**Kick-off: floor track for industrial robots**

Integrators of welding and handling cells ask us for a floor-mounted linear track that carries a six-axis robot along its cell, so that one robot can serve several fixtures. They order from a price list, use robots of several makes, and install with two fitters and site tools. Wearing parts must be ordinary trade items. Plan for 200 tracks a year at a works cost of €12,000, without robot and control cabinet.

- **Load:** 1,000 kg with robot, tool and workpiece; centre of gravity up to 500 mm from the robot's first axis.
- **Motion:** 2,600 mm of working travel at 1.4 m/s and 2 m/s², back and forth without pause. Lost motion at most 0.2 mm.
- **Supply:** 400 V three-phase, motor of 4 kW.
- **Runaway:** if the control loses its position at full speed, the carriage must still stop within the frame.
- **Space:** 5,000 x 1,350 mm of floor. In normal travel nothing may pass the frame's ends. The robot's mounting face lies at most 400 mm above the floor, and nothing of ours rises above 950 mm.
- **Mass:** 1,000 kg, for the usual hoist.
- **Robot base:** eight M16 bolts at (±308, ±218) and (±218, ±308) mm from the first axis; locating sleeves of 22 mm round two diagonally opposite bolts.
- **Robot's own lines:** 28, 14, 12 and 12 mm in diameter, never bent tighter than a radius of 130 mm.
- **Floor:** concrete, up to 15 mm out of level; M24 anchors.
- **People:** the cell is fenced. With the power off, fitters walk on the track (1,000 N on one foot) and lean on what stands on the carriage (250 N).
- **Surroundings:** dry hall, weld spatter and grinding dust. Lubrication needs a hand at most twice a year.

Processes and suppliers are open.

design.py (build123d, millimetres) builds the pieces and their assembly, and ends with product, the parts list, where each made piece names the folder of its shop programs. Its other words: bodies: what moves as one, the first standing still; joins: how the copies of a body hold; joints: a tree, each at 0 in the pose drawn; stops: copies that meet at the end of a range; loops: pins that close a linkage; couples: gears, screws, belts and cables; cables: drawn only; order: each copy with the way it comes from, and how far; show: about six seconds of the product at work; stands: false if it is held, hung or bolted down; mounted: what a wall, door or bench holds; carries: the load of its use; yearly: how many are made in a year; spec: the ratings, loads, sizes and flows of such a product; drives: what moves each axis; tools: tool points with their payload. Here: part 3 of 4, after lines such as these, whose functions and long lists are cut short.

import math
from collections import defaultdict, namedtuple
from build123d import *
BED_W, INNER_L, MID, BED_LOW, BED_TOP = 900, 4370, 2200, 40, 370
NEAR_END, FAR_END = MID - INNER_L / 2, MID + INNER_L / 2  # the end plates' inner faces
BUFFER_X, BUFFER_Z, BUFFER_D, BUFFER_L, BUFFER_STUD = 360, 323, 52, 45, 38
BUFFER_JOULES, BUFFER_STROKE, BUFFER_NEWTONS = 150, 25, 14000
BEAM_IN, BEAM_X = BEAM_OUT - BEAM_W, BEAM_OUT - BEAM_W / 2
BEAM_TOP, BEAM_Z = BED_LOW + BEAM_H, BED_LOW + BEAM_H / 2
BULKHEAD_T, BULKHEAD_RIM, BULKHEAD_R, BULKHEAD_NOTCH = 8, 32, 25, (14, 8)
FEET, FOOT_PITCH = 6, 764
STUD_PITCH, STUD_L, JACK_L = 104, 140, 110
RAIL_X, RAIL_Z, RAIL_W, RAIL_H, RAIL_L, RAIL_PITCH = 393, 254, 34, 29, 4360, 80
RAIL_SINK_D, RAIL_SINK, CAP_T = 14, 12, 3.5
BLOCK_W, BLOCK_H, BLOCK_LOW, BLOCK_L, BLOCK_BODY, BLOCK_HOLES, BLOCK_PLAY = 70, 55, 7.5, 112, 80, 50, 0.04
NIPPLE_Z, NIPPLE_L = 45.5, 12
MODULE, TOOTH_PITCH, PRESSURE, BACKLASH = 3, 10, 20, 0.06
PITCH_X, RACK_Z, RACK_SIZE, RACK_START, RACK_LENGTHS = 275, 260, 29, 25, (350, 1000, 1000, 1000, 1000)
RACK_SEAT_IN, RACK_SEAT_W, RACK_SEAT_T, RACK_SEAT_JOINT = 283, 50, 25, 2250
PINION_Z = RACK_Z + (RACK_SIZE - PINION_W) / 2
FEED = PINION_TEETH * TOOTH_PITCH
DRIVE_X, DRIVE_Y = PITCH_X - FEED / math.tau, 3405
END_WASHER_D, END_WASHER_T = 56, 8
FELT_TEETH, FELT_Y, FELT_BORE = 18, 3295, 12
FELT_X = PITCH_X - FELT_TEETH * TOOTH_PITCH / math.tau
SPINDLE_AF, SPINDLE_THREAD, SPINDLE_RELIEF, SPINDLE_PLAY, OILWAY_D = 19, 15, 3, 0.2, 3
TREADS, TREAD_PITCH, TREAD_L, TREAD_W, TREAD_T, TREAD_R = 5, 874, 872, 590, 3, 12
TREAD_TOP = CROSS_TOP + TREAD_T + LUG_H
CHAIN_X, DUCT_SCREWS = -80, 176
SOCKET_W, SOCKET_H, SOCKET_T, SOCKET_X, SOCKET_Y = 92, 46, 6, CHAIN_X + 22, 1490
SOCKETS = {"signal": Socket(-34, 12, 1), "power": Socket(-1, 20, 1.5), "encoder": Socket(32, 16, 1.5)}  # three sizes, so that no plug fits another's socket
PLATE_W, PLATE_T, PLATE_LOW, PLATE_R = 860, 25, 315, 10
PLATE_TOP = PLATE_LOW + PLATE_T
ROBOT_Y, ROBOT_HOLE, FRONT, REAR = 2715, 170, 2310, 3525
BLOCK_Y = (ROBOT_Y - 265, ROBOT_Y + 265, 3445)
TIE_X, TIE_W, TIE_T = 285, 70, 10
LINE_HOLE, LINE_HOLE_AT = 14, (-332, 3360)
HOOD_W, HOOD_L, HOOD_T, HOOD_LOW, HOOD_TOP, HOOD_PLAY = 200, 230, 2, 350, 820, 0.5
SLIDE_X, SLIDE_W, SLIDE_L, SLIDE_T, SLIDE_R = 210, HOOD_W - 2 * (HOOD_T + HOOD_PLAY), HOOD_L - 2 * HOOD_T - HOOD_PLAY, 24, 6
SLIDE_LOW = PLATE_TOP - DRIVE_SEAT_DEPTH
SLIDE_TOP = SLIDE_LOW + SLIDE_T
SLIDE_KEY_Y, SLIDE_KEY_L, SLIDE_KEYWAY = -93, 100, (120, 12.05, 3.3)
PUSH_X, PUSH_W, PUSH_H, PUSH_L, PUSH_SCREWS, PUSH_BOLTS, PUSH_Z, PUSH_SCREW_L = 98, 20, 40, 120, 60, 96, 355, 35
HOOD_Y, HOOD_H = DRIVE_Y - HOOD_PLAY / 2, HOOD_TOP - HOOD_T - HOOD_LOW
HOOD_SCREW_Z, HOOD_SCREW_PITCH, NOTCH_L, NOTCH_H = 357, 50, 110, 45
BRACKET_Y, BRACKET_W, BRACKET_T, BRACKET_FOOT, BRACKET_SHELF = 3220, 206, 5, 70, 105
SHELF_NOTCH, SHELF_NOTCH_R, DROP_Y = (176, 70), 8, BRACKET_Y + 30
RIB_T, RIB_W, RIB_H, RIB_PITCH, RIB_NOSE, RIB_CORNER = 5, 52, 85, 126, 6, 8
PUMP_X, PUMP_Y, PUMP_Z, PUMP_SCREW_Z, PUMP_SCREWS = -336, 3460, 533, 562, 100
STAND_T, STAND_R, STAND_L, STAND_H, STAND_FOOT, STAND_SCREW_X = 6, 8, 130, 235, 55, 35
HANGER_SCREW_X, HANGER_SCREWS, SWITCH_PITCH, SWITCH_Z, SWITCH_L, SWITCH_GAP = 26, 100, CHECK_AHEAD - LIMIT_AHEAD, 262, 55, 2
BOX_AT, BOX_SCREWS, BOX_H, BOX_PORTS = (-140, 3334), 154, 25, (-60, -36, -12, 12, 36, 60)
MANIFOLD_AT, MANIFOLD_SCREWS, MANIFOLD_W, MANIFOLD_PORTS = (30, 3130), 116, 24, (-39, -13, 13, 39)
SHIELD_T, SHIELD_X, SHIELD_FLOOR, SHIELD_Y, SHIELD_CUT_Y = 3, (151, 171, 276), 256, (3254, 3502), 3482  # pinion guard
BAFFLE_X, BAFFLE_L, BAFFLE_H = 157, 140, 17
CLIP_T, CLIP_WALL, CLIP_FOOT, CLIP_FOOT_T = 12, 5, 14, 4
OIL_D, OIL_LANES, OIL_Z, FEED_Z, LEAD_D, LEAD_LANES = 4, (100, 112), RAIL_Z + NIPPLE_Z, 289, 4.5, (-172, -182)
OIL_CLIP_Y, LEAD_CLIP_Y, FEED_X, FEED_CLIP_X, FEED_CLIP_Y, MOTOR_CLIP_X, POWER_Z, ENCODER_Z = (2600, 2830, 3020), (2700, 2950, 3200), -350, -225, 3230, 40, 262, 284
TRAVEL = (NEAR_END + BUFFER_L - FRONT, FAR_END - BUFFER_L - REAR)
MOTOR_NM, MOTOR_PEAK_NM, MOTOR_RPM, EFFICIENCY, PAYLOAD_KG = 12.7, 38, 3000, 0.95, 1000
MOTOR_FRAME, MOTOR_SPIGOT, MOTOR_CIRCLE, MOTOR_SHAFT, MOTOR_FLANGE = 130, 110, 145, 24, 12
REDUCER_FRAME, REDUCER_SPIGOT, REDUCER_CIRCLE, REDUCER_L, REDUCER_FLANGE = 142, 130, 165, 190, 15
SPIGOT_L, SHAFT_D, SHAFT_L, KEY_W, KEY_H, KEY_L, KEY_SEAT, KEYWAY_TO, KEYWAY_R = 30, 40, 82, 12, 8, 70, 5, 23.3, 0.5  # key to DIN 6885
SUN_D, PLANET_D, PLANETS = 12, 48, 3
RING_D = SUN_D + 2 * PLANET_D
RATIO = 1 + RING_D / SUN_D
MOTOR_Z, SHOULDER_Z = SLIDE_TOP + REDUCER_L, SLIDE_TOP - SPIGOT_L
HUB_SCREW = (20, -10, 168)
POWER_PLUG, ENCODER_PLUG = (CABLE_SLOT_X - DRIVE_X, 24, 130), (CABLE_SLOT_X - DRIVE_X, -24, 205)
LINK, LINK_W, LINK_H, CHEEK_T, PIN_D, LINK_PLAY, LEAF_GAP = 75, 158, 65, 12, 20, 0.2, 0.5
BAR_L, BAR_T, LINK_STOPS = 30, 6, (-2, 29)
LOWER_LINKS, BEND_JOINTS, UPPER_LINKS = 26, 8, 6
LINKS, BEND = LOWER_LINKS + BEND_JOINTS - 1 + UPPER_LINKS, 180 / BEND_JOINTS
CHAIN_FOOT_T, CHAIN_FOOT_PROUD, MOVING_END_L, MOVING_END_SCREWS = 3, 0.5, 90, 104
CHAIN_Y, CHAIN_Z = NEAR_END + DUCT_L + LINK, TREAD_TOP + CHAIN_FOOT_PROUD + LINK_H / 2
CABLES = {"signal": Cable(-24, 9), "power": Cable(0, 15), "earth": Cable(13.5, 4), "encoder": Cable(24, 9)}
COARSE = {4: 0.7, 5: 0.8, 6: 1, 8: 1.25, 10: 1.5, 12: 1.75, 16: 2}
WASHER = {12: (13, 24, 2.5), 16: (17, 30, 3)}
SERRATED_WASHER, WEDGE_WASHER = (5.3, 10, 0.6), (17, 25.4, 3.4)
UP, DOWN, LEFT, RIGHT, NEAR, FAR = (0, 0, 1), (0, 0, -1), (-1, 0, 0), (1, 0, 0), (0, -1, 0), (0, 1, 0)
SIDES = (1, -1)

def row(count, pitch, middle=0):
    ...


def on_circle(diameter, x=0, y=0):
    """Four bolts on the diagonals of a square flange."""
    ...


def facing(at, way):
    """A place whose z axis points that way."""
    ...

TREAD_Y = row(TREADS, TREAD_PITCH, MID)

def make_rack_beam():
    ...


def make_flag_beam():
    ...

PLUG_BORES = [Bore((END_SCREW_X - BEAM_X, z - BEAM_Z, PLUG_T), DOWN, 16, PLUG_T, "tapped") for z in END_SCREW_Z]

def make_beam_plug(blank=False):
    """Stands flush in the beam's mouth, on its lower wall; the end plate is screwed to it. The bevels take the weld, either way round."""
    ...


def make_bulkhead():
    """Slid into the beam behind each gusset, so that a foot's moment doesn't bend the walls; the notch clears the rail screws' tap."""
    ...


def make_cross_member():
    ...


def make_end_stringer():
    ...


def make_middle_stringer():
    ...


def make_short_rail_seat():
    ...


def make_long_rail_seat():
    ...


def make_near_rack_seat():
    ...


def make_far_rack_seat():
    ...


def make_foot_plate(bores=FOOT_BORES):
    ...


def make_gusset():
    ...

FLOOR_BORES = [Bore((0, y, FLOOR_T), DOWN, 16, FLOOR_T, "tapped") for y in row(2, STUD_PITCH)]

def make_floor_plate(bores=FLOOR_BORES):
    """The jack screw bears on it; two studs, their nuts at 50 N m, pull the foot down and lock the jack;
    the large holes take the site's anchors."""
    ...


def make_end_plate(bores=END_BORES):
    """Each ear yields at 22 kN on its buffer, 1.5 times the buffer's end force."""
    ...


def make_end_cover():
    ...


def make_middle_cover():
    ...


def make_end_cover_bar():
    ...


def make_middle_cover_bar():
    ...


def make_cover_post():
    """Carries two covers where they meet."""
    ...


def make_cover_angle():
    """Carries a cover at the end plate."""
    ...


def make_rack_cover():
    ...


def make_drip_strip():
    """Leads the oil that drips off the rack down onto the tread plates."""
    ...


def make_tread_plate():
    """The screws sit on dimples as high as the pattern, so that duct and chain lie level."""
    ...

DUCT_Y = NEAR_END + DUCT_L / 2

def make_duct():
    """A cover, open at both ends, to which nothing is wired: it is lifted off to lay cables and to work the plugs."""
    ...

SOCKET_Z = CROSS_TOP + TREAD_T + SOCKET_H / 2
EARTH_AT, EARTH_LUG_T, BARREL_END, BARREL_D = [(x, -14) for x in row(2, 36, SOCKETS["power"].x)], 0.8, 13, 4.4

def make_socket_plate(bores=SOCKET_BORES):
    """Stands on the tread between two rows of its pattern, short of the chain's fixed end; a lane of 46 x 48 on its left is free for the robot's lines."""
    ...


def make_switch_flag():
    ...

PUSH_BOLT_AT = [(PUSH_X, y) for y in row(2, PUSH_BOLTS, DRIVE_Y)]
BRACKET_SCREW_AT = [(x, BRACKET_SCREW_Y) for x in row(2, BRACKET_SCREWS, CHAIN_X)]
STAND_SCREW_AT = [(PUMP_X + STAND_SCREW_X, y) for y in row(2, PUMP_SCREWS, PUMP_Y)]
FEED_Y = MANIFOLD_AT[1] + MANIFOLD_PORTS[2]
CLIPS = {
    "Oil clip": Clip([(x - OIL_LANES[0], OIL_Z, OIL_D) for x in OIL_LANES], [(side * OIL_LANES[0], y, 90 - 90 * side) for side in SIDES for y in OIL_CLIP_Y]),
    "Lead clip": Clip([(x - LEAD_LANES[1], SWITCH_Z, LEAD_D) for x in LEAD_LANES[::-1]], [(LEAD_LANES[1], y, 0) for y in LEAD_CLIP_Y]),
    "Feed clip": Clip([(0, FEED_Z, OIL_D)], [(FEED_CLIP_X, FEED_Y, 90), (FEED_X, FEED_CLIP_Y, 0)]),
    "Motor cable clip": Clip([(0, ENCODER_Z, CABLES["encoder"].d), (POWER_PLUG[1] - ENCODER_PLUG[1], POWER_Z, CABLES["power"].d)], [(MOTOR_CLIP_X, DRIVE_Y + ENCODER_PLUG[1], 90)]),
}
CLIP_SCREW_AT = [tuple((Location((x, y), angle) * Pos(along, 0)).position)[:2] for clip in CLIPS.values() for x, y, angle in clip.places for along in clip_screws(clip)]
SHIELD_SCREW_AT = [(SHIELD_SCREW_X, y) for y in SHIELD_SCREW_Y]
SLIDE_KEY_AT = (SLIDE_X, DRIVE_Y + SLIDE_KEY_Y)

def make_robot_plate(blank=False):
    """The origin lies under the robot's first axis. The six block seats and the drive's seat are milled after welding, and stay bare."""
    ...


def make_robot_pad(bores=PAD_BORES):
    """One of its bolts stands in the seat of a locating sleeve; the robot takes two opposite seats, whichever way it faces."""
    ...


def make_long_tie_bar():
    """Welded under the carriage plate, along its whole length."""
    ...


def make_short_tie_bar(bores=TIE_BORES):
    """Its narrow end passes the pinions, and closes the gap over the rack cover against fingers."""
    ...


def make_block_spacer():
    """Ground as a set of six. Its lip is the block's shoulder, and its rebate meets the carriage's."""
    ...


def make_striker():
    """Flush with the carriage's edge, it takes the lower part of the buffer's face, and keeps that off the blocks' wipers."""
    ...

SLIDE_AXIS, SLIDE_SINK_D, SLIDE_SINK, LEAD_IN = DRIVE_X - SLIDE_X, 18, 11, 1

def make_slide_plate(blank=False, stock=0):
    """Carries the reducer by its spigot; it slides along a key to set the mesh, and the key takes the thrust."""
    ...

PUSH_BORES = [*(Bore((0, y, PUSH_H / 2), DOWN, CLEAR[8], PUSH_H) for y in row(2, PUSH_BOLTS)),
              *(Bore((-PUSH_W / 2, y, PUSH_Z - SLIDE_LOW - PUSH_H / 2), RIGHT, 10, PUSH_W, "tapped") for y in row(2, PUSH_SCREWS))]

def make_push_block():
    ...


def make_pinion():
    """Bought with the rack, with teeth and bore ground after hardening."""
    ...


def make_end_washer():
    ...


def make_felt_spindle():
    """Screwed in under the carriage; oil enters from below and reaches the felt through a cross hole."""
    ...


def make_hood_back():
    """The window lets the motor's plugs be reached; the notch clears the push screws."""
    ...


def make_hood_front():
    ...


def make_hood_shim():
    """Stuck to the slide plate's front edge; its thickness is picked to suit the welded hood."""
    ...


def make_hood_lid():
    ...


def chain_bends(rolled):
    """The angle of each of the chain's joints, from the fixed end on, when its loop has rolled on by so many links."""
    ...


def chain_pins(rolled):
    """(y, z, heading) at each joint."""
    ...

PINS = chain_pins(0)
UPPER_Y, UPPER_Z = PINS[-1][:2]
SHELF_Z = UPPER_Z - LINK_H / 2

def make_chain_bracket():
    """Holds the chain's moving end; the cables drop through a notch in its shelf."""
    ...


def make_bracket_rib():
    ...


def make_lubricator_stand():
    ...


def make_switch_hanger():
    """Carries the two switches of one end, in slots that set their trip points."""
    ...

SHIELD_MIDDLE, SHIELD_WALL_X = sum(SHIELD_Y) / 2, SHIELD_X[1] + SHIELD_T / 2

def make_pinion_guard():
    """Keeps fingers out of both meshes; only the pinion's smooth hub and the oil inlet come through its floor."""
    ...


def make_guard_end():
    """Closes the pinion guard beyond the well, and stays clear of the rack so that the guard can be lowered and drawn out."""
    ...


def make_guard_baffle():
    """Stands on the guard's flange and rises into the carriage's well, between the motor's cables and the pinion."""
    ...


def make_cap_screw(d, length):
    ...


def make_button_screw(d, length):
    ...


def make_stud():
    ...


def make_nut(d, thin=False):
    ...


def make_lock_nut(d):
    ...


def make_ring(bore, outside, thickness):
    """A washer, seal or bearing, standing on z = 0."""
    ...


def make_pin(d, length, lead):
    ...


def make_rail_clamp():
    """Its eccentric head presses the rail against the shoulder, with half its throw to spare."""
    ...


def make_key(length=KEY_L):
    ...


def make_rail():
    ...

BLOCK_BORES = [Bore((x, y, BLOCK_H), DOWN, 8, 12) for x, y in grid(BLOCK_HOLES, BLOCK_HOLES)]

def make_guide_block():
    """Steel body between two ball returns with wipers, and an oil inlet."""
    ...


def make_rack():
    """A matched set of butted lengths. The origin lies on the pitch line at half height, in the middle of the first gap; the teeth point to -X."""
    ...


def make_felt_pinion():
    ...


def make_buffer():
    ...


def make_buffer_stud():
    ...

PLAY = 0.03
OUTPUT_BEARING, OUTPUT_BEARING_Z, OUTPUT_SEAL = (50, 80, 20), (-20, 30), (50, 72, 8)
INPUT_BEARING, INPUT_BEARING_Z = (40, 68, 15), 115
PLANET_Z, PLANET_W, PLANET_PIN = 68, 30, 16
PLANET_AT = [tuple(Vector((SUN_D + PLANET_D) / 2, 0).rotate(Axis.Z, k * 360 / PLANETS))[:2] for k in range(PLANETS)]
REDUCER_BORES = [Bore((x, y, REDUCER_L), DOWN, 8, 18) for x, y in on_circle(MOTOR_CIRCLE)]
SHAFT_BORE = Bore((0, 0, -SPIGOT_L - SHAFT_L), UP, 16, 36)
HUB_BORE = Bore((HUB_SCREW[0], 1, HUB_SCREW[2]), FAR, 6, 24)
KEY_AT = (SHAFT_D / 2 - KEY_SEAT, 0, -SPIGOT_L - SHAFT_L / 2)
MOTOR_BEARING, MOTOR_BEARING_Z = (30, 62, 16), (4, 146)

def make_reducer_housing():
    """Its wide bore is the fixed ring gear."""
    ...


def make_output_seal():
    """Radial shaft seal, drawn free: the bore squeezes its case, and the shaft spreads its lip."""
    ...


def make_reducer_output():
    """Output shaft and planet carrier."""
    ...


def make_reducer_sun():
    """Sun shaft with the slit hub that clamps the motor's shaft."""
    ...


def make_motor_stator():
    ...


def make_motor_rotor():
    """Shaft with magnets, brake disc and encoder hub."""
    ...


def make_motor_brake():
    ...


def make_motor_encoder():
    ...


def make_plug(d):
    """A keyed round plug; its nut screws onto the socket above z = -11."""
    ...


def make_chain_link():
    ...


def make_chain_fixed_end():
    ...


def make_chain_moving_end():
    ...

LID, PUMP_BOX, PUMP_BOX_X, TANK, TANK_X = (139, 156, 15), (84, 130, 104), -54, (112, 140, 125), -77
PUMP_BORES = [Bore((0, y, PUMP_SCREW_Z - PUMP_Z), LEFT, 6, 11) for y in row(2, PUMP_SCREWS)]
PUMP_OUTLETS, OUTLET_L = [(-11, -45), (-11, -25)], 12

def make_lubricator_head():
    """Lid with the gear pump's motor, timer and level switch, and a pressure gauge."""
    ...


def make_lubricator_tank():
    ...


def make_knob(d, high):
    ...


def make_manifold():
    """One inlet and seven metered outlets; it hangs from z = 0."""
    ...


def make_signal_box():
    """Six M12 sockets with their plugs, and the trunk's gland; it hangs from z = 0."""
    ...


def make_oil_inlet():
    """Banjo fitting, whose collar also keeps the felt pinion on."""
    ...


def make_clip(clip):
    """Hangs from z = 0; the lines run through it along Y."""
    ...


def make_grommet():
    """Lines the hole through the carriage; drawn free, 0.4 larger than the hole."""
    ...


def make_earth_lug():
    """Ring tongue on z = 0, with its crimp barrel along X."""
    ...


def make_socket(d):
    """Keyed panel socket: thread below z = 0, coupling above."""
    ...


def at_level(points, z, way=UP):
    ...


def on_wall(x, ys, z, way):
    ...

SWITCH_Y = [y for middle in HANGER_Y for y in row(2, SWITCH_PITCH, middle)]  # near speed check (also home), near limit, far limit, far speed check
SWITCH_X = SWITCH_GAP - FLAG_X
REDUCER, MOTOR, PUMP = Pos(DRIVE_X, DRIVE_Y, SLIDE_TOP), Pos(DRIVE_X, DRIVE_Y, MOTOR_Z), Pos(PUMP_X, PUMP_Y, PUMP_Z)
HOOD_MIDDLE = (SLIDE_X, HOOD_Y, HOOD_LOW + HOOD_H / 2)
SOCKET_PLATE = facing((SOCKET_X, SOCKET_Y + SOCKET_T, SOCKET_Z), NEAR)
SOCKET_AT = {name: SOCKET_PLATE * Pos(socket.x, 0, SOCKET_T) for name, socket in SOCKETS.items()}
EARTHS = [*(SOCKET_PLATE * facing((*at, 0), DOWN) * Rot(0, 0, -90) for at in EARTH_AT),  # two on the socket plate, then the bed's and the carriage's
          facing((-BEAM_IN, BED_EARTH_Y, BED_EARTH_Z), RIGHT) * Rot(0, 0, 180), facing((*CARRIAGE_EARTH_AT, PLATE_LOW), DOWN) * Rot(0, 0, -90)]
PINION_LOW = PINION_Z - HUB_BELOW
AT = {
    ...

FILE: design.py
    "Push block screw": at_level(PUSH_BOLT_AT, SLIDE_LOW + PUSH_H),
    "Push nut": on_wall(PUSH_X - PUSH_W / 2, row(2, PUSH_SCREWS, DRIVE_Y), PUSH_Z, LEFT),
    "Push screw": on_wall(SLIDE_X - SLIDE_W / 2 - PUSH_SCREW_L, row(2, PUSH_SCREWS, DRIVE_Y), PUSH_Z, LEFT),
    "Reducer screw": at_level(on_circle(REDUCER_CIRCLE, DRIVE_X, DRIVE_Y), SLIDE_LOW + SLIDE_SINK, DOWN),
    "Reducer nut": at_level(on_circle(REDUCER_CIRCLE, DRIVE_X, DRIVE_Y), SLIDE_TOP + REDUCER_FLANGE),
    "Output bearing": [REDUCER * Pos(0, 0, z) for z in OUTPUT_BEARING_Z],
    "Planet": [REDUCER * Pos(x, y, PLANET_Z) for x, y in PLANET_AT],
    "Motor bearing": [MOTOR * Pos(0, 0, z) for z in MOTOR_BEARING_Z],
    "Motor screw": at_level(on_circle(MOTOR_CIRCLE, DRIVE_X, DRIVE_Y), MOTOR_Z + MOTOR_FLANGE),
    "Hood screw": [facing((x, HOOD_Y + side * HOOD_L / 2, HOOD_SCREW_Z), (0, side, 0)) for side in SIDES for x in row(3, HOOD_SCREW_PITCH, SLIDE_X)],
    "Bracket rib": [Location(Plane((x + RIB_T / 2, BRACKET_Y - BRACKET_T, PLATE_TOP + BRACKET_T), x_dir=NEAR, z_dir=LEFT)) for x in row(2, RIB_PITCH, CHAIN_X)],
    "Bracket screw": at_level(BRACKET_SCREW_AT, PLATE_TOP + BRACKET_T),
    "Chain end screw": [Pos(x, UPPER_Y - LINK, SHELF_Z + BAR_T) for x in row(2, MOVING_END_SCREWS, CHAIN_X)],
    "Stand screw": at_level(STAND_SCREW_AT, PLATE_TOP + STAND_T),
    "Lubricator screw": on_wall(PUMP_X + STAND_T, row(2, PUMP_SCREWS, PUMP_Y), PUMP_SCREW_Z, RIGHT),
    "Chain end nut": [facing((x, UPPER_Y - LINK, SHELF_Z - BRACKET_T), DOWN) for x in row(2, MOVING_END_SCREWS, CHAIN_X)],
    "Guard end": [facing((0, y, SHIELD_FLOOR), NEAR) for y in (SHIELD_Y[0] + SHIELD_T, SHIELD_CUT_Y)],
    "Guard screw": at_level(SHIELD_SCREW_AT, PLATE_LOW - SHIELD_T, DOWN),
    **{name: [Location((x, y, PLATE_LOW), angle) for x, y, angle in clip.places] for name, clip in CLIPS.items()},

    "Clip screw": at_level(CLIP_SCREW_AT, PLATE_LOW - CLIP_FOOT_T, DOWN),
    "Earth lock washer": EARTHS,
    "Earth lug": [place * Pos(0, 0, SERRATED_WASHER[2]) for place in EARTHS],
    "Earth screw": [place * Pos(0, 0, SERRATED_WASHER[2] + EARTH_LUG_T) for place in EARTHS],
    "Chain link": [Location((CHAIN_X, y, z), (heading, 0, 0)) for y, z, heading in PINS[:-1]],
}


def each(name, shape):
    return [place * shape for place in AT[name]]


if __name__ == "__main__":
    assembly = Compound(children=[
        Location((BEAM_X, MID, BEAM_Z)) * make_rack_beam(),  # Rack beam-1
        Location((-BEAM_X, MID, BEAM_Z)) * make_flag_beam(),  # Flag beam-1
        *each("Beam plug", make_beam_plug()),  # Beam plug
        *each("Bulkhead", make_bulkhead()),  # Bulkhead
        *each("Cross member", make_cross_member()),  # Cross member
        *each("End stringer", make_end_stringer()),  # End stringer
        *each("Middle stringer", make_middle_stringer()),  # Middle stringer
        *each("Short rail seat", make_short_rail_seat()),  # Short rail seat
        *each("Long rail seat", make_long_rail_seat()),  # Long rail seat
        Location((RACK_SEAT_IN, NEAR_END, BEAM_TOP)) * make_near_rack_seat(),  # Near rack seat-1
        Location((RACK_SEAT_IN, RACK_SEAT_JOINT, BEAM_TOP)) * make_far_rack_seat(),  # Far rack seat-1
        *each("Foot plate", make_foot_plate()),  # Foot plate
        *each("Gusset", make_gusset()),  # Gusset
        *each("Floor plate", make_floor_plate()),  # Floor plate
        *each("Stud", make_stud()),  # Stud
        *each("Jack screw", make_cap_screw(16, JACK_L)),  # Jack screw
        *each("Foot nut", make_nut(16)),  # Foot nut
        *each("End plate", make_end_plate()),  # End plate
        *each("End plate washer", make_ring(*WASHER[16])),  # End plate washer
        *each("End plate nut", make_nut(16, thin=True)),  # End plate nut
        *each("End plate screw", make_cap_screw(16, 50)),  # End plate screw
        *each("Buffer", make_buffer()),  # Buffer
        *each("Buffer stud", make_buffer_stud()),  # Buffer stud
        *each("Buffer washer", make_ring(*WASHER[12])),  # Buffer washer
        *each("Buffer nut", make_nut(12)),  # Buffer nut
        *each("Cover angle", make_cover_angle()),  # Cover angle
        *each("Angle screw", make_button_screw(5, 16)),  # Angle screw
        *each("Rail", make_rail()),  # Rail
        *each("Rail screw", make_cap_screw(8, 30)),  # Rail screw
        *each("Rail cap", make_pin(RAIL_SINK_D, CAP_T, 0.5)),  # Rail cap
        *each("Rail clamp", make_rail_clamp()),  # Rail clamp
        Location((PITCH_X, RACK_START, RACK_Z + RACK_SIZE / 2)) * make_rack(),  # Rack-1
        *each("Rack screw", make_cap_screw(8, 35)),  # Rack screw
        *each("Rack dowel", make_pin(8, 45, 0.8)),  # Rack dowel
        *each("Rack cover", make_rack_cover()),  # Rack cover
        *each("Rack cover screw", make_button_screw(4, 8)),  # Rack cover screw
        *each("Drip strip", make_drip_strip()),  # Drip strip
        *each("Drip strip screw", make_button_screw(5, 8)),  # Drip strip screw
        *each("Switch flag", make_switch_flag()),  # Switch flag
        *each("Flag screw", make_button_screw(5, 10)),  # Flag screw
        *each("Tread plate", make_tread_plate()),  # Tread plate
        *each("Tread screw", make_button_screw(6, 12)),  # Tread screw
        Location((CHAIN_X, DUCT_Y, TREAD_TOP)) * make_duct(),  # Duct-1
        SOCKET_PLATE * make_socket_plate(),  # Socket plate-1
        SOCKET_AT["power"] * make_socket(SOCKETS["power"].d),  # Power socket-1
        SOCKET_AT["encoder"] * make_socket(SOCKETS["encoder"].d),  # Encoder socket-1
        SOCKET_AT["signal"] * make_socket(SOCKETS["signal"].d),  # Signal socket-1
        *each("Earth lock washer", make_ring(*SERRATED_WASHER)),  # Earth lock washer
        *each("Earth lug", make_earth_lug()),  # Earth lug
        *each("Earth screw", make_button_screw(5, 8)),  # Earth screw
        *each("Cover post", make_cover_post()),  # Cover post
        *each("Post screw", make_button_screw(6, 12)),  # Post screw
        *each("End cover", make_end_cover()),  # End cover
        *each("Middle cover", make_middle_cover()),  # Middle cover
        *each("End cover bar", make_end_cover_bar()),  # End cover bar
        *each("Middle cover bar", make_middle_cover_bar()),  # Middle cover bar
        *each("Cover top screw", make_button_screw(5, 8)),  # Cover top screw
        *each("Cover side screw", make_button_screw(5, 8)),  # Cover side screw
        *each("Guide block", make_guide_block()),  # Guide block
        *each("Block spacer", make_block_spacer()),  # Block spacer
        *each("Block screw", make_cap_screw(8, 30)),  # Block screw
        Location((0, ROBOT_Y, PLATE_LOW)) * make_robot_plate(),  # Robot plate-1
        *each("Striker", make_striker()),  # Striker
        *each("Striker screw", make_cap_screw(8, 30)),  # Striker screw
        *each("Robot pad", make_robot_pad()),  # Robot pad
        Location((-TIE_X, FRONT, PLATE_LOW - TIE_T)) * make_long_tie_bar(),  # Long tie bar-1
        Location((TIE_X, FRONT, PLATE_LOW - TIE_T)) * make_short_tie_bar(),  # Short tie bar-1
        *each("Switch hanger", make_switch_hanger()),  # Switch hanger
        *each("Hanger screw", make_button_screw(5, 12)),  # Hanger screw
        *each("Proximity switch", make_pin(12, SWITCH_L, 0.5)),  # Proximity switch
        *each("Switch nut", make_nut(12, thin=True)),  # Switch nut
        Location((*BOX_AT, PLATE_LOW)) * make_signal_box(),  # Signal box-1
        Location((*MANIFOLD_AT, PLATE_LOW)) * make_manifold(),  # Oil manifold-1
        *each("Unit screw", make_cap_screw(4, 35)),  # Unit screw
        Location((FELT_X, FELT_Y, RACK_Z - SPINDLE_PLAY)) * make_felt_spindle(),  # Felt spindle-1
        Location((FELT_X, FELT_Y, RACK_Z)) * make_felt_pinion(),  # Felt pinion-1
        facing((FELT_X, FELT_Y, RACK_Z - SPINDLE_PLAY), DOWN) * make_oil_inlet(),  # Oil inlet-1
        Location((0, SHIELD_MIDDLE, PLATE_LOW)) * make_pinion_guard(),  # Pinion guard-1
        *each("Guard end", make_guard_end()),  # Guard end
        facing((BAFFLE_X, DRIVE_Y, PLATE_LOW), RIGHT) * make_guard_baffle(),  # Guard baffle-1
        *each("Guard screw", make_button_screw(5, 12)),  # Guard screw
        *each("Oil clip", make_clip(CLIPS["Oil clip"])),  # Oil clip
        *each("Lead clip", make_clip(CLIPS["Lead clip"])),  # Lead clip
        *each("Feed clip", make_clip(CLIPS["Feed clip"])),  # Feed clip
        *each("Motor cable clip", make_clip(CLIPS["Motor cable clip"])),  # Motor cable clip
        *each("Clip screw", make_button_screw(4, 12)),  # Clip screw
        Location((*LINE_HOLE_AT, PLATE_TOP)) * make_grommet(),  # Grommet-1
        Location((*SLIDE_KEY_AT, SLIDE_LOW - KEY_SEAT), (0, -90, 0)) * make_key(SLIDE_KEY_L),  # Slide key-1
        Location((SLIDE_X, DRIVE_Y, SLIDE_LOW)) * make_slide_plate(),  # Slide plate-1
        *each("Slide washer", make_ring(*WASHER[12])),  # Slide washer
        *each("Slide bolt", make_cap_screw(12, 50)),  # Slide bolt
        Location((PUSH_X, DRIVE_Y, SLIDE_LOW + PUSH_H / 2)) * make_push_block(),  # Push block-1
        *each("Push block screw", make_cap_screw(8, 60)),  # Push block screw
        *each("Push nut", make_nut(10, thin=True)),  # Push nut
        *each("Push screw", make_cap_screw(10, PUSH_SCREW_L)),  # Push screw
        REDUCER * make_reducer_housing(),  # Reducer housing-1
        REDUCER * make_reducer_output(),  # Reducer output-1
        REDUCER * make_reducer_sun(),  # Reducer sun-1
        *each("Planet", make_ring(PLANET_PIN, PLANET_D - 2 * PLAY, PLANET_W)),  # Planet
        *each("Output bearing", make_ring(*OUTPUT_BEARING)),  # Output bearing
        REDUCER * Pos(0, 0, INPUT_BEARING_Z) * make_ring(*INPUT_BEARING),  # Input bearing-1
        REDUCER * Pos(0, 0, 1 - SPIGOT_L) * make_output_seal(),  # Output seal-1
        REDUCER * facing(HUB_SCREW, NEAR) * make_cap_screw(6, 25),  # Hub screw-1
        *each("Reducer screw", make_cap_screw(10, 45)),  # Reducer screw
        *each("Reducer nut", make_lock_nut(10)),  # Reducer nut
        REDUCER * Pos(KEY_AT) * make_key(),  # Key-1
        Location((DRIVE_X, DRIVE_Y, PINION_Z)) * make_pinion(),  # Pinion-1
        facing((DRIVE_X, DRIVE_Y, PINION_LOW), DOWN) * make_end_washer(),  # End washer-1
        facing((DRIVE_X, DRIVE_Y, PINION_LOW - END_WASHER_T), DOWN) * make_ring(*WEDGE_WASHER),  # Pinion lock washer-1
        facing((DRIVE_X, DRIVE_Y, PINION_LOW - END_WASHER_T - WEDGE_WASHER[2]), DOWN) * make_cap_screw(16, 45),  # Pinion screw-1
        MOTOR * make_motor_stator(),  # Motor stator-1
        MOTOR * make_motor_rotor(),  # Motor rotor-1
        *each("Motor bearing", make_ring(*MOTOR_BEARING)),  # Motor bearing
        MOTOR * make_motor_brake(),  # Motor brake-1
        MOTOR * make_motor_encoder(),  # Motor encoder-1
        *each("Motor screw", make_cap_screw(8, 25)),  # Motor screw
        MOTOR * Pos(POWER_PLUG) * make_plug(23),  # Power plug-1
        MOTOR * Pos(ENCODER_PLUG) * make_plug(17),  # Encoder plug-1
        facing(HOOD_MIDDLE, NEAR) * make_hood_front(),  # Hood front-1
        facing(HOOD_MIDDLE, NEAR) * Rot(0, 180, 0) * make_hood_back(),  # Hood back-1
        Location((SLIDE_X, HOOD_Y, HOOD_TOP - HOOD_T)) * make_hood_lid(),  # Hood lid-1
        facing((SLIDE_X, DRIVE_Y - SLIDE_L / 2, HOOD_SCREW_Z), NEAR) * make_hood_shim(),  # Hood shim-1
        *each("Hood screw", make_button_screw(4, 8)),  # Hood screw
        Location((CHAIN_X, BRACKET_Y, PLATE_TOP), 90) * make_chain_bracket(),  # Chain bracket-1
        *each("Bracket rib", make_bracket_rib()),  # Bracket rib
        *each("Bracket screw", make_cap_screw(8, 25)),  # Bracket screw
        Location((CHAIN_X, CHAIN_Y - LINK, CHAIN_Z)) * make_chain_fixed_end(),  # Chain fixed end-1
        *each("Chain link", make_chain_link()),  # Chain link
        Location((CHAIN_X, UPPER_Y, UPPER_Z), (180, 0, 0)) * make_chain_moving_end(),  # Chain moving end-1
        *each("Chain end screw", make_button_screw(6, 20)),  # Chain end screw
        *each("Chain end nut", make_lock_nut(6)),  # Chain end nut
        *each("Chain anchor screw", make_button_screw(6, 16)),  # Chain anchor screw
        Location((PUMP_X, PUMP_Y, PLATE_TOP)) * make_lubricator_stand(),  # Lubricator stand-1
        *each("Stand screw", make_cap_screw(6, 16)),  # Stand screw
        PUMP * make_lubricator_head(),  # Lubricator head-1
        PUMP * make_lubricator_tank(),  # Lubricator tank-1
        PUMP * Pos(-116, 48, LID[2]) * make_knob(34, 20),  # Filler cap-1
        PUMP * facing((-43, 10 + PUMP_BOX[1] / 2, 68), FAR) * make_knob(22, 8),  # Feed button-1
        *each("Lubricator screw", make_button_screw(6, 16)),  # Lubricator screw
    ])


# ================================================================ the product
def copies(*names):
    return [f"{name}-{k + 1}" for name in names for k in range(len(AT.get(name, [name])))]


def made(finish, material, *names):
    return {name: {"folder": name.lower().replace(" ", "_"), "material": material, "finish": finish} for name in names}


def standard(size, finish, *names):
    return {name: {"bought": size, "finish": finish} for name in names}


def thread(male, d, start, end, pitch=None):
    return {"male": male, "d": d, "pitch": pitch or COARSE[d], "from": list(start), "to": list(end)}


def tapped(*bores):
    return [thread(False, bore.d, bore.at, Vector(bore.at) + Vector(bore.along) * bore.depth) for bore in bores]


def unit(bought, finish, material, grams=None, threads=None):
    return {"bought": bought, "finish": finish, "material": material, **({"grams": grams} if grams else {}), **({"threads": threads} if threads else {})}


GREY, YELLOW, BLACK, ZINC, STEEL, PLASTIC = "#d2d0c8 paint", "#f2c20c paint", "blackened steel", "zinc steel", "steel", "black plastic"
LACQUER, MILD, SHEET = "#8c8450 paint", "mild steel S235", "steel DC01"
SERVO = "AC servo motor 4 kW 400 V 3000 rpm, 130 frame, with 24 V brake of 18 N m, safety-rated absolute encoder and PTC thermal protector"
GEARBOX = "planetary reducer 10:1, 142 frame, 5 arcmin"
BUMPER = f"polyurethane buffer {BUFFER_D} x {BUFFER_L} on a steel plate with M12 stud, {BUFFER_JOULES} J in a stroke of {BUFFER_STROKE}"
LUBRICATOR = "electric oil lubricator 24 V 20 W, 1.5 l, with level switch"
PIECES = {
    **made(GREY, MILD, "Rack beam", "Flag beam", "Beam plug", "Cross member", "Near rack seat", "Far rack seat", "Foot plate", "Gusset", "Bulkhead", "Cover angle",
           "End stringer", "Middle stringer", "Tread plate", "Socket plate", "Cover post", "Chain bracket", "Bracket rib", "Lubricator stand",
           "Rack cover", "Switch flag", "Duct", "End cover", "Middle cover", "End cover bar", "Middle cover bar"),
    **made(GREY, "structural steel S355", "End plate"),
    **made(GREY, SHEET, "Drip strip", "Hood front", "Hood back", "Hood lid"),
    **made(YELLOW, MILD, "Robot plate", "Long tie bar", "Short tie bar"),
    **made(LACQUER, MILD, "Short rail seat", "Long rail seat"), **made(STEEL, MILD, "Robot pad"), **made("#34322f paint", MILD, "Floor plate", "Switch hanger", "Pinion guard", "Guard end", "Guard baffle"),
    **made(BLACK, MILD, "Block spacer", "Slide plate", "Push block", "Striker"), **made(STEEL, "stainless steel 304", "Hood shim"),
    **made(BLACK, "steel C45", "End washer"), **made(BLACK, "free-cutting steel 11SMnPb30", "Felt spindle"),
    **standard(f"ROD M16x{STUD_L}", BLACK, "Stud"), **standard(f"ISO4762 M16x{JACK_L}", BLACK, "Jack screw"),
    **standard("ISO4762 M16x50", BLACK, "End plate screw"), **standard("ISO4762 M16x45", BLACK, "Pinion screw"),
    **standard("ISO4762 M12x50", BLACK, "Slide bolt"), **standard(f"ISO4762 M10x{PUSH_SCREW_L}", BLACK, "Push screw"),
    **standard("ISO4762 M10x45", BLACK, "Reducer screw"), **standard("ISO4762 M8x60", BLACK, "Push block screw"),
    **standard("ISO4762 M8x35", BLACK, "Rack screw"), **standard("ISO4762 M8x30", BLACK, "Rail screw", "Block screw", "Striker screw"),
    **standard("ISO4762 M8x25", BLACK, "Motor screw", "Bracket screw"), **standard("ISO4762 M6x25", BLACK, "Hub screw"),
    **standard("ISO4762 M6x16", BLACK, "Stand screw"), **standard("ISO4762 M4x35", BLACK, "Unit screw"),
    **standard("ISO7380 M6x12", ZINC, "Tread screw", "Post screw"),
    **standard("ISO7380 M6x16", ZINC, "Chain anchor screw", "Lubricator screw"), **standard("ISO7380 M6x20", ZINC, "Chain end screw"),
    **standard("ISO7040 M6", ZINC, "Chain end nut"), **standard("ISO7040 M10", ZINC, "Reducer nut"),
    **standard("ISO7380 M5x16", ZINC, "Angle screw"), **standard("ISO7380 M5x12", ZINC, "Hanger screw", "Guard screw"),
    **standard("ISO7380 M5x10", ZINC, "Flag screw"),
    **standard("ISO7380 M5x8", ZINC, "Cover top screw", "Cover side screw", "Drip strip screw", "Earth screw"),
    **standard("ISO7380 M4x12", ZINC, "Clip screw"), **standard("ISO7380 M4x8", ZINC, "Rack cover screw", "Hood screw"),
    **standard("ISO4032 M16", BLACK, "Foot nut"), **standard("ISO4035 M16", BLACK, "End plate nut"), **standard("ISO4032 M12", ZINC, "Buffer nut"),
    **standard("ISO4035 M12x1", ZINC, "Switch nut"), **standard("ISO4035 M10", BLACK, "Push nut"),
    **standard("ISO7089 M16", BLACK, "End plate washer"), **standard("ISO7089 M12", ZINC, "Buffer washer", "Slide washer"),
    **standard("ISO2338 8x45", STEEL, "Rack dowel"),
    "Earth lock washer": unit("serrated lock washer DIN 6798 A 5.3", ZINC, "spring steel"),
    "Earth lug": unit("ring cable lug DIN 46234 5-2.5", "tin", "copper"),
    "Pinion lock washer": unit("wedge-locking washer pair DIN 25201 M16", ZINC, "steel C45"),
    **{name: unit(f"split stand-off clip for lines of {' and '.join(str(d) for *_, d in clip.lines)} mm", PLASTIC, "PA6") for name, clip in CLIPS.items()},
    "Grommet": unit("sleeve grommet for a hole of 14", "black rubber", "rubber NBR"),
    **{name: unit(f"parallel key DIN 6885 A {KEY_W} x {KEY_H} x {length}", STEEL, "steel C45") for name, length in (("Key", KEY_L), ("Slide key", SLIDE_KEY_L))},
    "Pinion": unit("helical pinion module 3, 28 teeth, case-hardened and ground, bore 40 H6 with keyway", STEEL, "case-hardening steel 16MnCr5"),
    "Buffer": unit(BUMPER, "#c8202a plastic", "TPU"),
    "Buffer stud": unit(BUMPER, ZINC, "mild steel S235", threads=[thread(True, 12, (0, 0, 0), (0, 0, -BUFFER_STUD))]),
    "Rail": unit("profile rail size 35, 4360 long", STEEL, "bearing steel 100Cr6"),
    "Rail cap": unit("rail hole cap C8", "#2f6b55 plastic", "PA6"),
    "Rail clamp": unit("eccentric rail clamp screw M6x12", BLACK, "alloy steel 42CrMo4", threads=[thread(True, 6, (0, 0, 0), (0, 0, -12))]),
    "Guide block": unit("linear guide ball block size 35, square, preloaded, with wipers", BLACK, "bearing steel 100Cr6", 1450, tapped(*BLOCK_BORES)),
    "Rack": unit("helical rack set module 3, 29 x 29, 4 x 1000 and 1 x 350 butted, hardened and ground, dowel holes pilot-drilled", BLACK, "steel C45"),
    "Felt pinion": unit("felt lubricating pinion module 3, 18 teeth", "#d8cfb4 felt", "felt", 30),
    "Oil inlet": unit("banjo oil fitting M6 for 4 mm tube", "brass", "brass C360", threads=[thread(True, 6, (0, 0, 0), (0, 0, -6))]),
    "Oil manifold": unit("oil metering manifold, 7 outlets", "brass", "brass C360"),
    "Reducer housing": unit(GEARBOX, BLACK, "alloy steel 42CrMo4", 10500, tapped(*REDUCER_BORES)),
    "Reducer output": unit(GEARBOX, STEEL, "alloy steel 42CrMo4", threads=tapped(SHAFT_BORE)),
    "Reducer sun": unit(GEARBOX, STEEL, "case-hardening steel 16MnCr5", threads=tapped(HUB_BORE)),
    "Planet": unit(GEARBOX, STEEL, "case-hardening steel 16MnCr5"),
    "Output bearing": unit(GEARBOX, STEEL, "bearing steel 100Cr6", 370),  # taper roller bearing 32010
    "Input bearing": unit(GEARBOX, STEEL, "bearing steel 100Cr6", 190),  # ball bearing 6008
    "Output seal": unit(GEARBOX, "black rubber", "rubber NBR", 25),
    "Motor stator": unit(SERVO, "#232426 paint", "electrical steel M270-35A", 9500, [thread(True, 23, POWER_PLUG, Vector(POWER_PLUG) - (0, 0, 10), 1)]),
    "Motor rotor": unit(SERVO, STEEL, "steel C45", 4200),
    "Motor bearing": unit(SERVO, STEEL, "bearing steel 100Cr6", 200),  # ball bearing 6206
    "Motor brake": unit(SERVO, "#232426 paint", "mild steel S235", 2000),
    "Motor encoder": unit(SERVO, PLASTIC, "aluminium A380", 400, [thread(True, 17, ENCODER_PLUG, Vector(ENCODER_PLUG) - (0, 0, 10), 1)]),
    "Power plug": unit("keyed M23 power plug 630 V 30 A, 6 poles", ZINC, "zinc", 130, [thread(False, 23, (0, 0, 0), (0, 0, -11), 1)]),
    "Encoder plug": unit("keyed M17 signal plug, 12 poles", ZINC, "zinc", 60, [thread(False, 17, (0, 0, 0), (0, 0, -11), 1)]),
    **{f"{name.capitalize()} socket": unit(bought, ZINC, "zinc", grams, [thread(True, SOCKETS[name].d, (0, 0, 0), (0, 0, -10), SOCKETS[name].pitch)]) for name, bought, grams in (
        ("power", "keyed push-pull M23 panel socket 630 V 30 A, 6 poles", 70), ("encoder", "keyed push-pull M17 panel socket, 12 poles", 40), ("signal", "keyed push-pull M12 panel socket, 12 poles", 20))},
    "Proximity switch": unit("fail-safe inductive proximity switch M12, 24 V, two OSSD outputs, 4 mm range", "chrome", "brass C360", 30, [thread(True, 12, (0, 0, 0), (0, 0, SWITCH_L), 1)]),
    "Signal box": unit("M12 distribution box 24 V, 6 ports", PLASTIC, "PBT-GF30", 200),
    "Chain link": unit("cable chain link 53 x 134, R150", PLASTIC, "PA6-GF30"),
    "Chain fixed end": unit("cable chain end bracket 53 x 134, with pins, steel sleeves and strain relief", PLASTIC, "PA6-GF30"),
    "Chain moving end": unit("cable chain end bracket 53 x 134, with eyes, steel sleeves and strain relief", PLASTIC, "PA6-GF30"),
    "Lubricator head": unit(LUBRICATOR, "#c4c6c8 paint", "aluminium A380", 1900, tapped(*PUMP_BORES)),
    "Lubricator tank": unit(LUBRICATOR, PLASTIC, "PC"), "Filler cap": unit(LUBRICATOR, "#f08a24 plastic", "PP"), "Feed button": unit(LUBRICATOR, PLASTIC, "PP"),
}
for name, bores in (("Floor plate", FLOOR_BORES), ("Beam plug", PLUG_BORES), ("Push block", PUSH_BORES[2:])):
    PIECES[name]["threads"] = tapped(*bores)

# ---------------------------------------------------------------- bodies and joints
LINK_BODY = [f"link {k + 1}" for k in range(LINKS)]
REDUCER_CASE = copies("Reducer housing", "Output bearing", "Input bearing", "Output seal")
MOTOR_CASE = copies("Motor stator", "Motor bearing", "Motor brake", "Motor encoder")
PUMP_PARTS = copies("Lubricator head", "Lubricator tank", "Filler cap", "Feed button")
EARTH_PARTS = ("Earth lock washer", "Earth lug", "Earth screw")
BODIES = {
    "bed": copies("Rack beam", "Flag beam"),
    "carriage": REDUCER_CASE + MOTOR_CASE + PUMP_PARTS + [f"{name}-{len(EARTHS)}" for name in EARTH_PARTS] + copies(
        "Guide block", "Block spacer", "Block screw", "Robot plate", "Striker", "Striker screw", "Slide key", "Robot pad", "Long tie bar", "Short tie bar", "Switch hanger", "Hanger screw",
        "Proximity switch", "Switch nut", "Signal box", "Oil manifold", "Unit screw", "Felt spindle", "Oil inlet", "Slide plate", "Slide washer", "Slide bolt",
        "Push block", "Push block screw", "Push nut", "Push screw", "Reducer screw", "Motor screw", "Power plug", "Encoder plug", "Hood front", "Hood back", "Hood lid",
        "Hood screw", "Chain bracket", "Bracket rib", "Bracket screw", "Chain moving end", "Chain end screw", "Lubricator stand", "Stand screw", "Lubricator screw",
        "Reducer nut", "Chain end nut", "Pinion guard", "Guard end", "Guard baffle", "Guard screw", *CLIPS, "Clip screw", "Grommet", "Hood shim"),
    "pinion": copies("Pinion", "Reducer output", "Key", "End washer", "Pinion lock washer", "Pinion screw"),
    "rotor": copies("Motor rotor", "Reducer sun", "Hub screw"),
    "felt pinion": copies("Felt pinion"),
    **{f"planet {k + 1}": [name] for k, name in enumerate(copies("Planet"))},
    **{body: [name] for body, name in zip(LINK_BODY, copies("Chain link"))},
}


def upright_hinge(name, on, at):
    return {"name": name, "type": "hinge", "on": on, "moves": name, "at": at, "axis": UP}


DRAWN_BENDS = chain_bends(0)
JOINTS = [
    {"name": "travel", "type": "slide", "on": "bed", "moves": "carriage", "at": [RAIL_X, BLOCK_Y[1], RAIL_Z + RAIL_H / 2], "axis": FAR, "range": TRAVEL},
    upright_hinge("pinion", "carriage", [DRIVE_X, DRIVE_Y, SLIDE_TOP]),
    upright_hinge("rotor", "carriage", [DRIVE_X, DRIVE_Y, MOTOR_Z]),
    upright_hinge("felt pinion", "carriage", [FELT_X, FELT_Y, RACK_Z + RACK_SIZE / 2]),
    *(upright_hinge(f"planet {k + 1}", "pinion", [DRIVE_X + x, DRIVE_Y + y, SLIDE_TOP + PLANET_Z + PLANET_W / 2]) for k, (x, y) in enumerate(PLANET_AT)),
    *({"name": f"chain {k}", "type": "hinge", "on": [*LINK_BODY, "carriage"][k], "moves": LINK_BODY[k - 1], "at": [CHAIN_X, *PINS[k][:2]], "axis": LEFT,
       "range": [stop - DRAWN_BENDS[k] for stop in LINK_STOPS], "limp": k < LINKS} for k in range(LINKS, 0, -1)),
]
COUPLES = [
    {"follows": "pinion", "drive": "travel", "ratio": -360 / FEED, "between": ["Pinion-1", "Rack-1"]},
    {"follows": "felt pinion", "drive": "travel", "ratio": -360 / (FELT_TEETH * TOOTH_PITCH), "between": ["Felt pinion-1", "Rack-1"]},
    {"follows": "rotor", "drive": "pinion", "ratio": RATIO, "between": ["Reducer sun-1", "Reducer output-1"], "unit": True},
    *({"follows": f"planet {k + 1}", "drive": "pinion", "ratio": -RING_D / PLANET_D, "between": [name, "Reducer output-1"], "unit": True} for k, name in enumerate(copies("Planet"))),
]
NEWTONS_PER_NM = RATIO * EFFICIENCY * 1000 * math.tau / FEED
SPEED = MOTOR_RPM / 60 / RATIO * FEED


def joined(how, name, *others):
    """The copies of a piece in equal shares, each share joined to the next of the others."""
    own = copies(name)
    return [[copy, others[k * len(others) // len(own)], how] for k, copy in enumerate(own)]


BEAMS = copies("Rack beam", "Flag beam")
# Welds are MAG fillets; the plugs' are bevel welds and the bulkheads' plug welds, both dressed flush, and those of hood, socket plate and guard TIG.
# Bed and carriage are stress-relieved at 600 C before they are machined, which has no step here
# Screws of rails, rack and carriage that have no lock nut or lock washer go in with medium thread-locker, which has no join here
JOINS = [
    *joined("weld", "Bulkhead", *BEAMS), *joined("weld", "Beam plug", *BEAMS, *BEAMS), *joined("weld", "Cross member", BEAMS[0]), *joined("weld", "Cross member", BEAMS[1]),
    *joined("weld", "Short rail seat", *BEAMS), *joined("weld", "Long rail seat", *BEAMS),
    *joined("weld", "Near rack seat", BEAMS[0]), *joined("weld", "Far rack seat", BEAMS[0]),
    *joined("weld", "Foot plate", *BEAMS), *joined("weld", "Gusset", *BEAMS), *joined("weld", "Gusset", *copies("Foot plate")),
    *([bar, f"Cross member-{bays[k // 3] + step}", "weld"] for name, bays in (("End stringer", (1, TREADS)), ("Middle stringer", range(2, TREADS)))
      for k, bar in enumerate(copies(name)) for step in (0, 1)),
    *joined("weld", "Guard end", "Pinion guard-1"), ["Guard baffle-1", "Pinion guard-1", "weld"],
    ["Grommet-1", "Robot plate-1", "press"], ["Hood shim-1", "Slide plate-1", "glue"],
    *joined("weld", "End cover bar", *copies("End cover")), *joined("weld", "Middle cover bar", *copies("Middle cover")),
    *joined("weld", "Robot pad", "Robot plate-1"),
    *([bar, "Robot plate-1", "weld"] for bar in copies("Long tie bar", "Short tie bar")),
    *joined("weld", "Bracket rib", "Chain bracket-1"), ["Socket plate-1", "Tread plate-2", "weld"],
    ["Hood front-1", "Hood back-1", "weld"], ["Hood lid-1", "Hood front-1", "weld"], ["Hood lid-1", "Hood back-1", "weld"],
    *joined("press", "Rail cap", *copies("Rail")), *joined("press", "Rack dowel", "Rack-1"),  # ribbed caps and m6 dowels, drawn at their holes' size
    *joined("glue", "Buffer", *copies("Buffer stud")),  # cast onto its plate by its maker
    ["Reducer sun-1", "Motor rotor-1", "clamp"],
]


# ---------------------------------------------------------------- cables and oil lines
def laid(body, radius, *corners):
    """Points and headings along straight runs whose corners are rounded."""
    corners = [Vector(corner) for corner in corners]
    ways = [(b - a).normalized() for a, b in zip(corners, corners[1:])]
    points = [(corners[0], ways[0])]
    for corner, before, after in zip(corners[1:], ways, ways[1:]):
        cut = radius * math.tan(math.radians(before.get_angle(after)) / 2)
        points += [(corner - before * cut, before), (corner + after * cut, after)]
    return [[body, list(at), list(way)] for at, way in [*points, (corners[-1], ways[-1])]]

def main_cable(name, finish, radius, start, *corners):
    """From its start through duct and chain, down through the shelf and the carriage's cable hole, and on by the corners given."""
    x = CHAIN_X + CABLES[name].lane
    duct = [["bed", (x, y, z), FAR] for y, z in ((SOCKET_BACK + 170, SOCKET_Z), (CHAIN_Y - LINK, CHAIN_Z))]
    chain = [[body, (x, (a[0] + b[0]) / 2, (a[1] + b[1]) / 2), (0, (b[0] - a[0]) / LINK, (b[1] - a[1]) / LINK)] for body, a, b in zip(LINK_BODY, PINS, PINS[1:])]
    drop = [(x, UPPER_Y, UPPER_Z), (x, DROP_Y, UPPER_Z), (x, DROP_Y, Vector(corners[0]).Z)]
    return {"d": CABLES[name].d, "finish": finish, "through": start + duct + chain + laid("carriage", radius, *drop, *corners)}


def from_socket(name):
    return [["bed", (SOCKET_X + SOCKETS[name].x, SOCKET_BACK, SOCKET_Z), FAR]]


def motor_cable(name, radius, z, plug):
    x, y, top = Vector(DRIVE_X, DRIVE_Y, MOTOR_Z - 50) + Vector(plug)
    return main_cable(name, SHEATH, radius, from_socket(name), (CHAIN_X + CABLES[name].lane, y, z), (x, y, z), (x, y, top))


def lead(port, *corners):
    """A 24 V lead that ends in that port of the signal box."""
    x, y = BOX_AT[0], BOX_AT[1] + BOX_PORTS[port]
    return {"d": LEAD_D, "finish": SHEATH, "through": laid("carriage", 15, *corners, (x, y, SWITCH_Z), (x, y, PLATE_LOW - BOX_H - OUTLET_L))}


def switch_lead(switch, port, lane):
    y = SWITCH_Y[switch]
    along = [(lane, y, SWITCH_Z), (lane, BOX_AT[1] + BOX_PORTS[port], SWITCH_Z)] if lane else []
    return lead(port, (SWITCH_X + SWITCH_L, y, SWITCH_Z), *along)


def from_pump(outlet, y, z):
    """Down beside the stand and through the line hole, to the height z."""
    x, start = PUMP_X + PUMP_OUTLETS[outlet][0], PUMP_Y + PUMP_OUTLETS[outlet][1]
    fall = 470 - 15 * outlet
    return [(x, start, PUMP_Z - OUTLET_L), (x, start, fall), (x, y, fall - 30), (LINE_HOLE_AT[0], y, fall - 70), (LINE_HOLE_AT[0], y, z)]


def oil_line(side, port, *corners, finish="copper"):
    """The metered lines are copper tube, which stays where it is bent, clear of rack cover and rails."""
    start = (MANIFOLD_AT[0] + side * MANIFOLD_W, MANIFOLD_AT[1] + MANIFOLD_PORTS[port], OIL_Z)
    return {"d": OIL_D, "finish": finish, "through": laid("carriage", 14, start, *corners)}


def block_line(side, port, block, lane=None, detour=None):
    """Out of the manifold, along the carriage at x = lane, and over to the block ahead of its inlet; a detour leads behind the switch hanger."""
    inlet, start = BLOCK_Y[block] - BLOCK_L / 2 - NIPPLE_L, MANIFOLD_AT[1] + MANIFOLD_PORTS[port]
    along = [(lane, start), (lane, detour[1]), detour] if detour else [(lane, start)]
    corners = [*along, (along[-1][0], inlet - 32), (side * RAIL_X, inlet - 32)] if lane else [(side * RAIL_X, start)]
    return oil_line(side, port, *((x, y, OIL_Z) for x, y in [*corners, (side * RAIL_X, inlet)]))


SOCKET_BACK, SHEATH, GREEN_YELLOW = SOCKET_Y + 10, "black rubber", "#7fa628 plastic"
GLAND = (BOX_AT[0], BOX_AT[1] + BOX_SCREWS / 2 + 7 + OUTLET_L, PLATE_LOW - BOX_H / 2)
TRUNK_TURN = [(GLAND[0] + x, GLAND[1] + 32, GLAND[2]) for x in (68, 0)]
PUMP_PORT_Y, FELT_PORT_Y, INLET_Z = BOX_AT[1] + BOX_PORTS[2], MANIFOLD_AT[1] + MANIFOLD_PORTS[3], RACK_Z - 11
LUG_ENDS = [(place * Pos(BARREL_END, 0, BARREL_D / 2)).position for place in AT["Earth lug"]]
FEED_RUN = [(-25, FEED_Y, OIL_Z), (-60, FEED_Y, FEED_Z), (FEED_X, FEED_Y, FEED_Z), (FEED_X, LINE_HOLE_AT[1] - 70, FEED_Z), (LINE_HOLE_AT[0], LINE_HOLE_AT[1] - 40, FEED_Z)]


# ---------------------------------------------------------------- order of assembly
def put(way, travel, *names):
    """One step for all copies of these pieces; a name with its number is that copy alone."""
    return {"put": [copy for name in names for copy in ([name] if name[0] == "@" or name[-1].isdigit() else copies(name))], "from": way, "travel": travel}


def put_opposed(way, travel, name):
    """The first half of the copies from that way, those of the other side from the opposite way."""
    own = copies(name)
    half = len(own) // 2
    return [put(way, travel, *own[:half]), put([-v for v in way], travel, *own[half:])]


def group(name, *steps):
    return {"group": name, "steps": list(steps)}


def first(*names):
    return {"put": put(UP, 0, *names)["put"]}


def earthed(way, *numbers):
    return [put(way, 20, *(f"{name}-{k}" for k in numbers)) for name in EARTH_PARTS]


def beam_group(k):
    """The bulkheads are pushed in from the nearer mouth, the innermost first."""
    own = [(name, place.position.Y - MID) for name, place in zip(copies("Bulkhead"), AT["Bulkhead"]) if place.position.X * SIDES[k] > 0]
    return group(f"beam {k + 1}", first(BEAMS[k]),
                 *(put(FAR if y > 0 else NEAR, round(INNER_L / 2 - abs(y) + 2 * BULKHEAD_T), name) for name, y in sorted(own, key=lambda pair: abs(pair[1]))))


def end_group(k):
    way = (FAR, NEAR)[k]
    back = [-v for v in way]

    def own(name):
        every = copies(name)
        return every[k * len(every) // 2:(k + 1) * len(every) // 2]

    return [group(f"end {k + 1}", first(*own("End plate")), *(put(way, 60, *pair) for pair in zip(own("Buffer"), own("Buffer stud"))),
                  put(back, 40, *own("Buffer washer")), put(back, 40, *own("Buffer nut")), put(way, 50, *own("Cover angle")), put(way, 40, *own("Angle screw"))),
            put(back, 100, f"@end {k + 1}"), put(back, 20, *own("End plate washer")),
            group(f"end screws {k + 1}", first(*own("End plate screw")), put(way, 55, *own("End plate nut"))), put(back, 65, f"@end screws {k + 1}")]


def cover_group(k):
    """One side's covers, each with its bar welded on."""
    covers, bars = ([copy for name in names for copy in copies(name)[2 * k:2 * k + 2]]
                    for names in (("End cover", "Middle cover"), ("End cover bar", "Middle cover bar")))
    return [group(f"covers {k + 1}", first(*covers), put(DOWN, 40, *bars)), put((RIGHT, LEFT)[k], 80, f"@covers {k + 1}")]


FOOT_NUTS, SWITCH_NUTS, REDUCER_NUTS = copies("Foot nut"), copies("Switch nut"), copies("Reducer nut")
ORDER = [
    first("Floor plate"), put(UP, 30, "Stud"),
    *(beam_group(k) for k in range(2)),
    group("bed", first("@beam 1"), put(LEFT, 50, "Cross member"), put(LEFT, 50, "@beam 2"), put(UP, 50, "End stringer", "Middle stringer"),
          put(NEAR, 40, "Beam plug-1", "Beam plug-2"), put(FAR, 40, "Beam plug-3", "Beam plug-4"),
          put(DOWN, 40, "Foot plate"), *put_opposed(RIGHT, 90, "Gusset"),
          put(UP, 40, "Near rack seat"), put(UP, 40, "Far rack seat"), put(UP, 40, "Short rail seat"), put(UP, 40, "Long rail seat")),
    put(UP, 160, "@bed"), put(UP, 130, "Jack screw"), put(UP, 110, *FOOT_NUTS[:4 * FEET]), put(UP, 110, *FOOT_NUTS[4 * FEET:]),
    group("socket tread", first("Tread plate-2"), put(UP, 20, "Socket plate")),
    *(put(NEAR, round(y + TREAD_L), "@socket tread" if name == "Tread plate-2" else name) for name, y in zip(copies("Tread plate")[::-1], TREAD_Y[::-1])),
    put(LEFT, 40, "Drip strip"), put(LEFT, 30, "Drip strip screw"), put(RIGHT, 50, "Switch flag"), put(RIGHT, 30, "Flag screw"),
    put(NEAR, 30, "Power socket", "Encoder socket", "Signal socket"), *earthed(FAR, 1, 2), *earthed(RIGHT, 3),
    put(UP, 250, "Duct"), put(UP, 100, "Chain fixed end"), put(UP, 30, "Tread screw", "Chain anchor screw"),
    put(UP, 120, "Rail"), put(UP, 30, "Rail clamp"), put(UP, 50, "Rail screw"), put(UP, 10, "Rail cap"),
    put(LEFT, 40, "Rack"), put(UP, 50, "Rack screw"), put(UP, 50, "Rack dowel"),  # set with a gauge rack and screwed down; only then are rack and seat reamed together
    put(UP, 50, "Rack cover"), put(UP, 40, "Rack cover screw"),
    *(put(FAR, round(FAR_END - y + BLOCK_L), f"Guide block-{k + 1}", f"Guide block-{k + 4}") for k, y in enumerate(BLOCK_Y)), put(UP, 20, "Block spacer"),
    group("guard", first("Pinion guard"), put(UP, 70, "Guard end"), put(UP, 30, "Guard baffle")),
    group("carriage", first("Robot plate"), put(UP, 20, "Robot pad"), put(DOWN, 20, "Long tie bar", "Short tie bar"),
          put(DOWN, 30, "Striker"), put(DOWN, 40, "Striker screw"),
          put(DOWN, 80, "Switch hanger", "Signal box", "Oil manifold"), put(DOWN, 80, "Hanger screw", "Unit screw"),
          put(RIGHT, 30, "Proximity switch"), put(LEFT, 25, *SWITCH_NUTS[:len(SWITCH_Y)]), put(RIGHT, 40, *SWITCH_NUTS[len(SWITCH_Y):]),
          put(DOWN, 30, "Felt spindle"), put(DOWN, 40, "Felt pinion"), put(DOWN, 20, "Oil inlet"),
          put(DOWN, 80, *CLIPS), put(DOWN, 80, "Clip screw"), put(UP, 30, "Grommet"), *earthed(DOWN, 4),
          put(DOWN, 80, "@guard"), put(DOWN, 80, "Guard screw")),
    {"put": ["@carriage"], "path": [[0, 0, 0.2], [-8, 0, 0], [0, 0, 150]]}, put(UP, 50, "Block screw"),
    *end_group(0), *end_group(1),
    group("drive", first(*REDUCER_CASE, "Reducer output", "Reducer sun", "Planet"), put(DOWN, 130, "Slide plate"), put(DOWN, 50, "Reducer screw"),
          *({"put": nuts, "path": [[0, 0, 20], [-side * 50, 0, 0]]} for side, nuts in zip(SIDES, (REDUCER_NUTS[:2], REDUCER_NUTS[2:]))),
          put(RIGHT, 20, "Key"), put(DOWN, 100, "Pinion"), put(DOWN, 20, "End washer"), put(DOWN, 20, "Pinion lock washer"), put(DOWN, 55, "Pinion screw")),
    put(UP, 20, "Slide key"), {"put": ["@drive"], "path": [[-8, 0, 0], [0, 0, 150]]},
    put(UP, 50, "Push block"), put(UP, 70, "Push block screw"),
    group("push screws", first("Push screw"), put(RIGHT, 40, "Push nut")), put(LEFT, 40, "@push screws"),
    put(UP, 20, "Slide washer"), put(UP, 60, "Slide bolt"),
    put(UP, 70, *MOTOR_CASE, "Motor rotor"), put(UP, 260, "Motor screw"), put(NEAR, 90, "Hub screw"), put(DOWN, 20, "Power plug", "Encoder plug"),
    put(UP, 30, "Lubricator stand"), put(UP, 30, "Stand screw"), put(LEFT, 50, *PUMP_PARTS), put(RIGHT, 30, "Lubricator screw"),
    group("chain bracket", first("Chain bracket"), put(NEAR, 60, "Bracket rib"),
          put(UP, 80, "Chain moving end"), put(UP, 70, "Chain end screw"), put(DOWN, 20, "Chain end nut")),
    put(UP, 50, "@chain bracket"), put(UP, 40, "Bracket screw"),
    *({"put": [name], "in_place": "opened"} for name in copies("Chain link")),  # each link's cheeks are sprung over the last one's pins
    put(NEAR, 20, "Hood shim"),
    group("hood", first("Hood back"), put([1, -1, 0], 60, "Hood front"), put(UP, 20, "Hood lid")), put(UP, 480, "@hood"), *put_opposed(FAR, 20, "Hood screw"),
    *put_opposed(RIGHT, 70, "Cover post"), *put_opposed(RIGHT, 30, "Post screw"),
    *cover_group(0), *cover_group(1), put(UP, 20, "Cover top screw"), *put_opposed(RIGHT, 30, "Cover side screw"),
]


def show_step(rolled, seconds):
    bends = {f"chain {k}": bend - DRAWN_BENDS[k] for k, bend in enumerate(chain_bends(rolled)) if k not in (0, LOWER_LINKS + BEND_JOINTS, LINKS)}
    return {"move": {"travel": chain_pins(rolled)[-1][0] - UPPER_Y, **bends}, "seconds": seconds, "steady": True}


SHOW_STEPS, STEPS_A_LINK = 56, 4
STEP_SECONDS = [round(0.034 / math.sqrt(min(1, (k + 0.5) / 13, (SHOW_STEPS - k - 0.5) / 13)), 3) for k in range(SHOW_STEPS)]
SHOW = [*(show_step(-(k + 1) / STEPS_A_LINK, seconds) for k, seconds in enumerate(STEP_SECONDS)),
        *(show_step((k + 1 - SHOW_STEPS) / STEPS_A_LINK, seconds) for k, seconds in enumerate(STEP_SECONDS))]

product = {
    "name": "Seventh-axis robot floor track",
    "yearly": 200,
    "pieces": PIECES,
    "bodies": BODIES,
    "joins": JOINS,
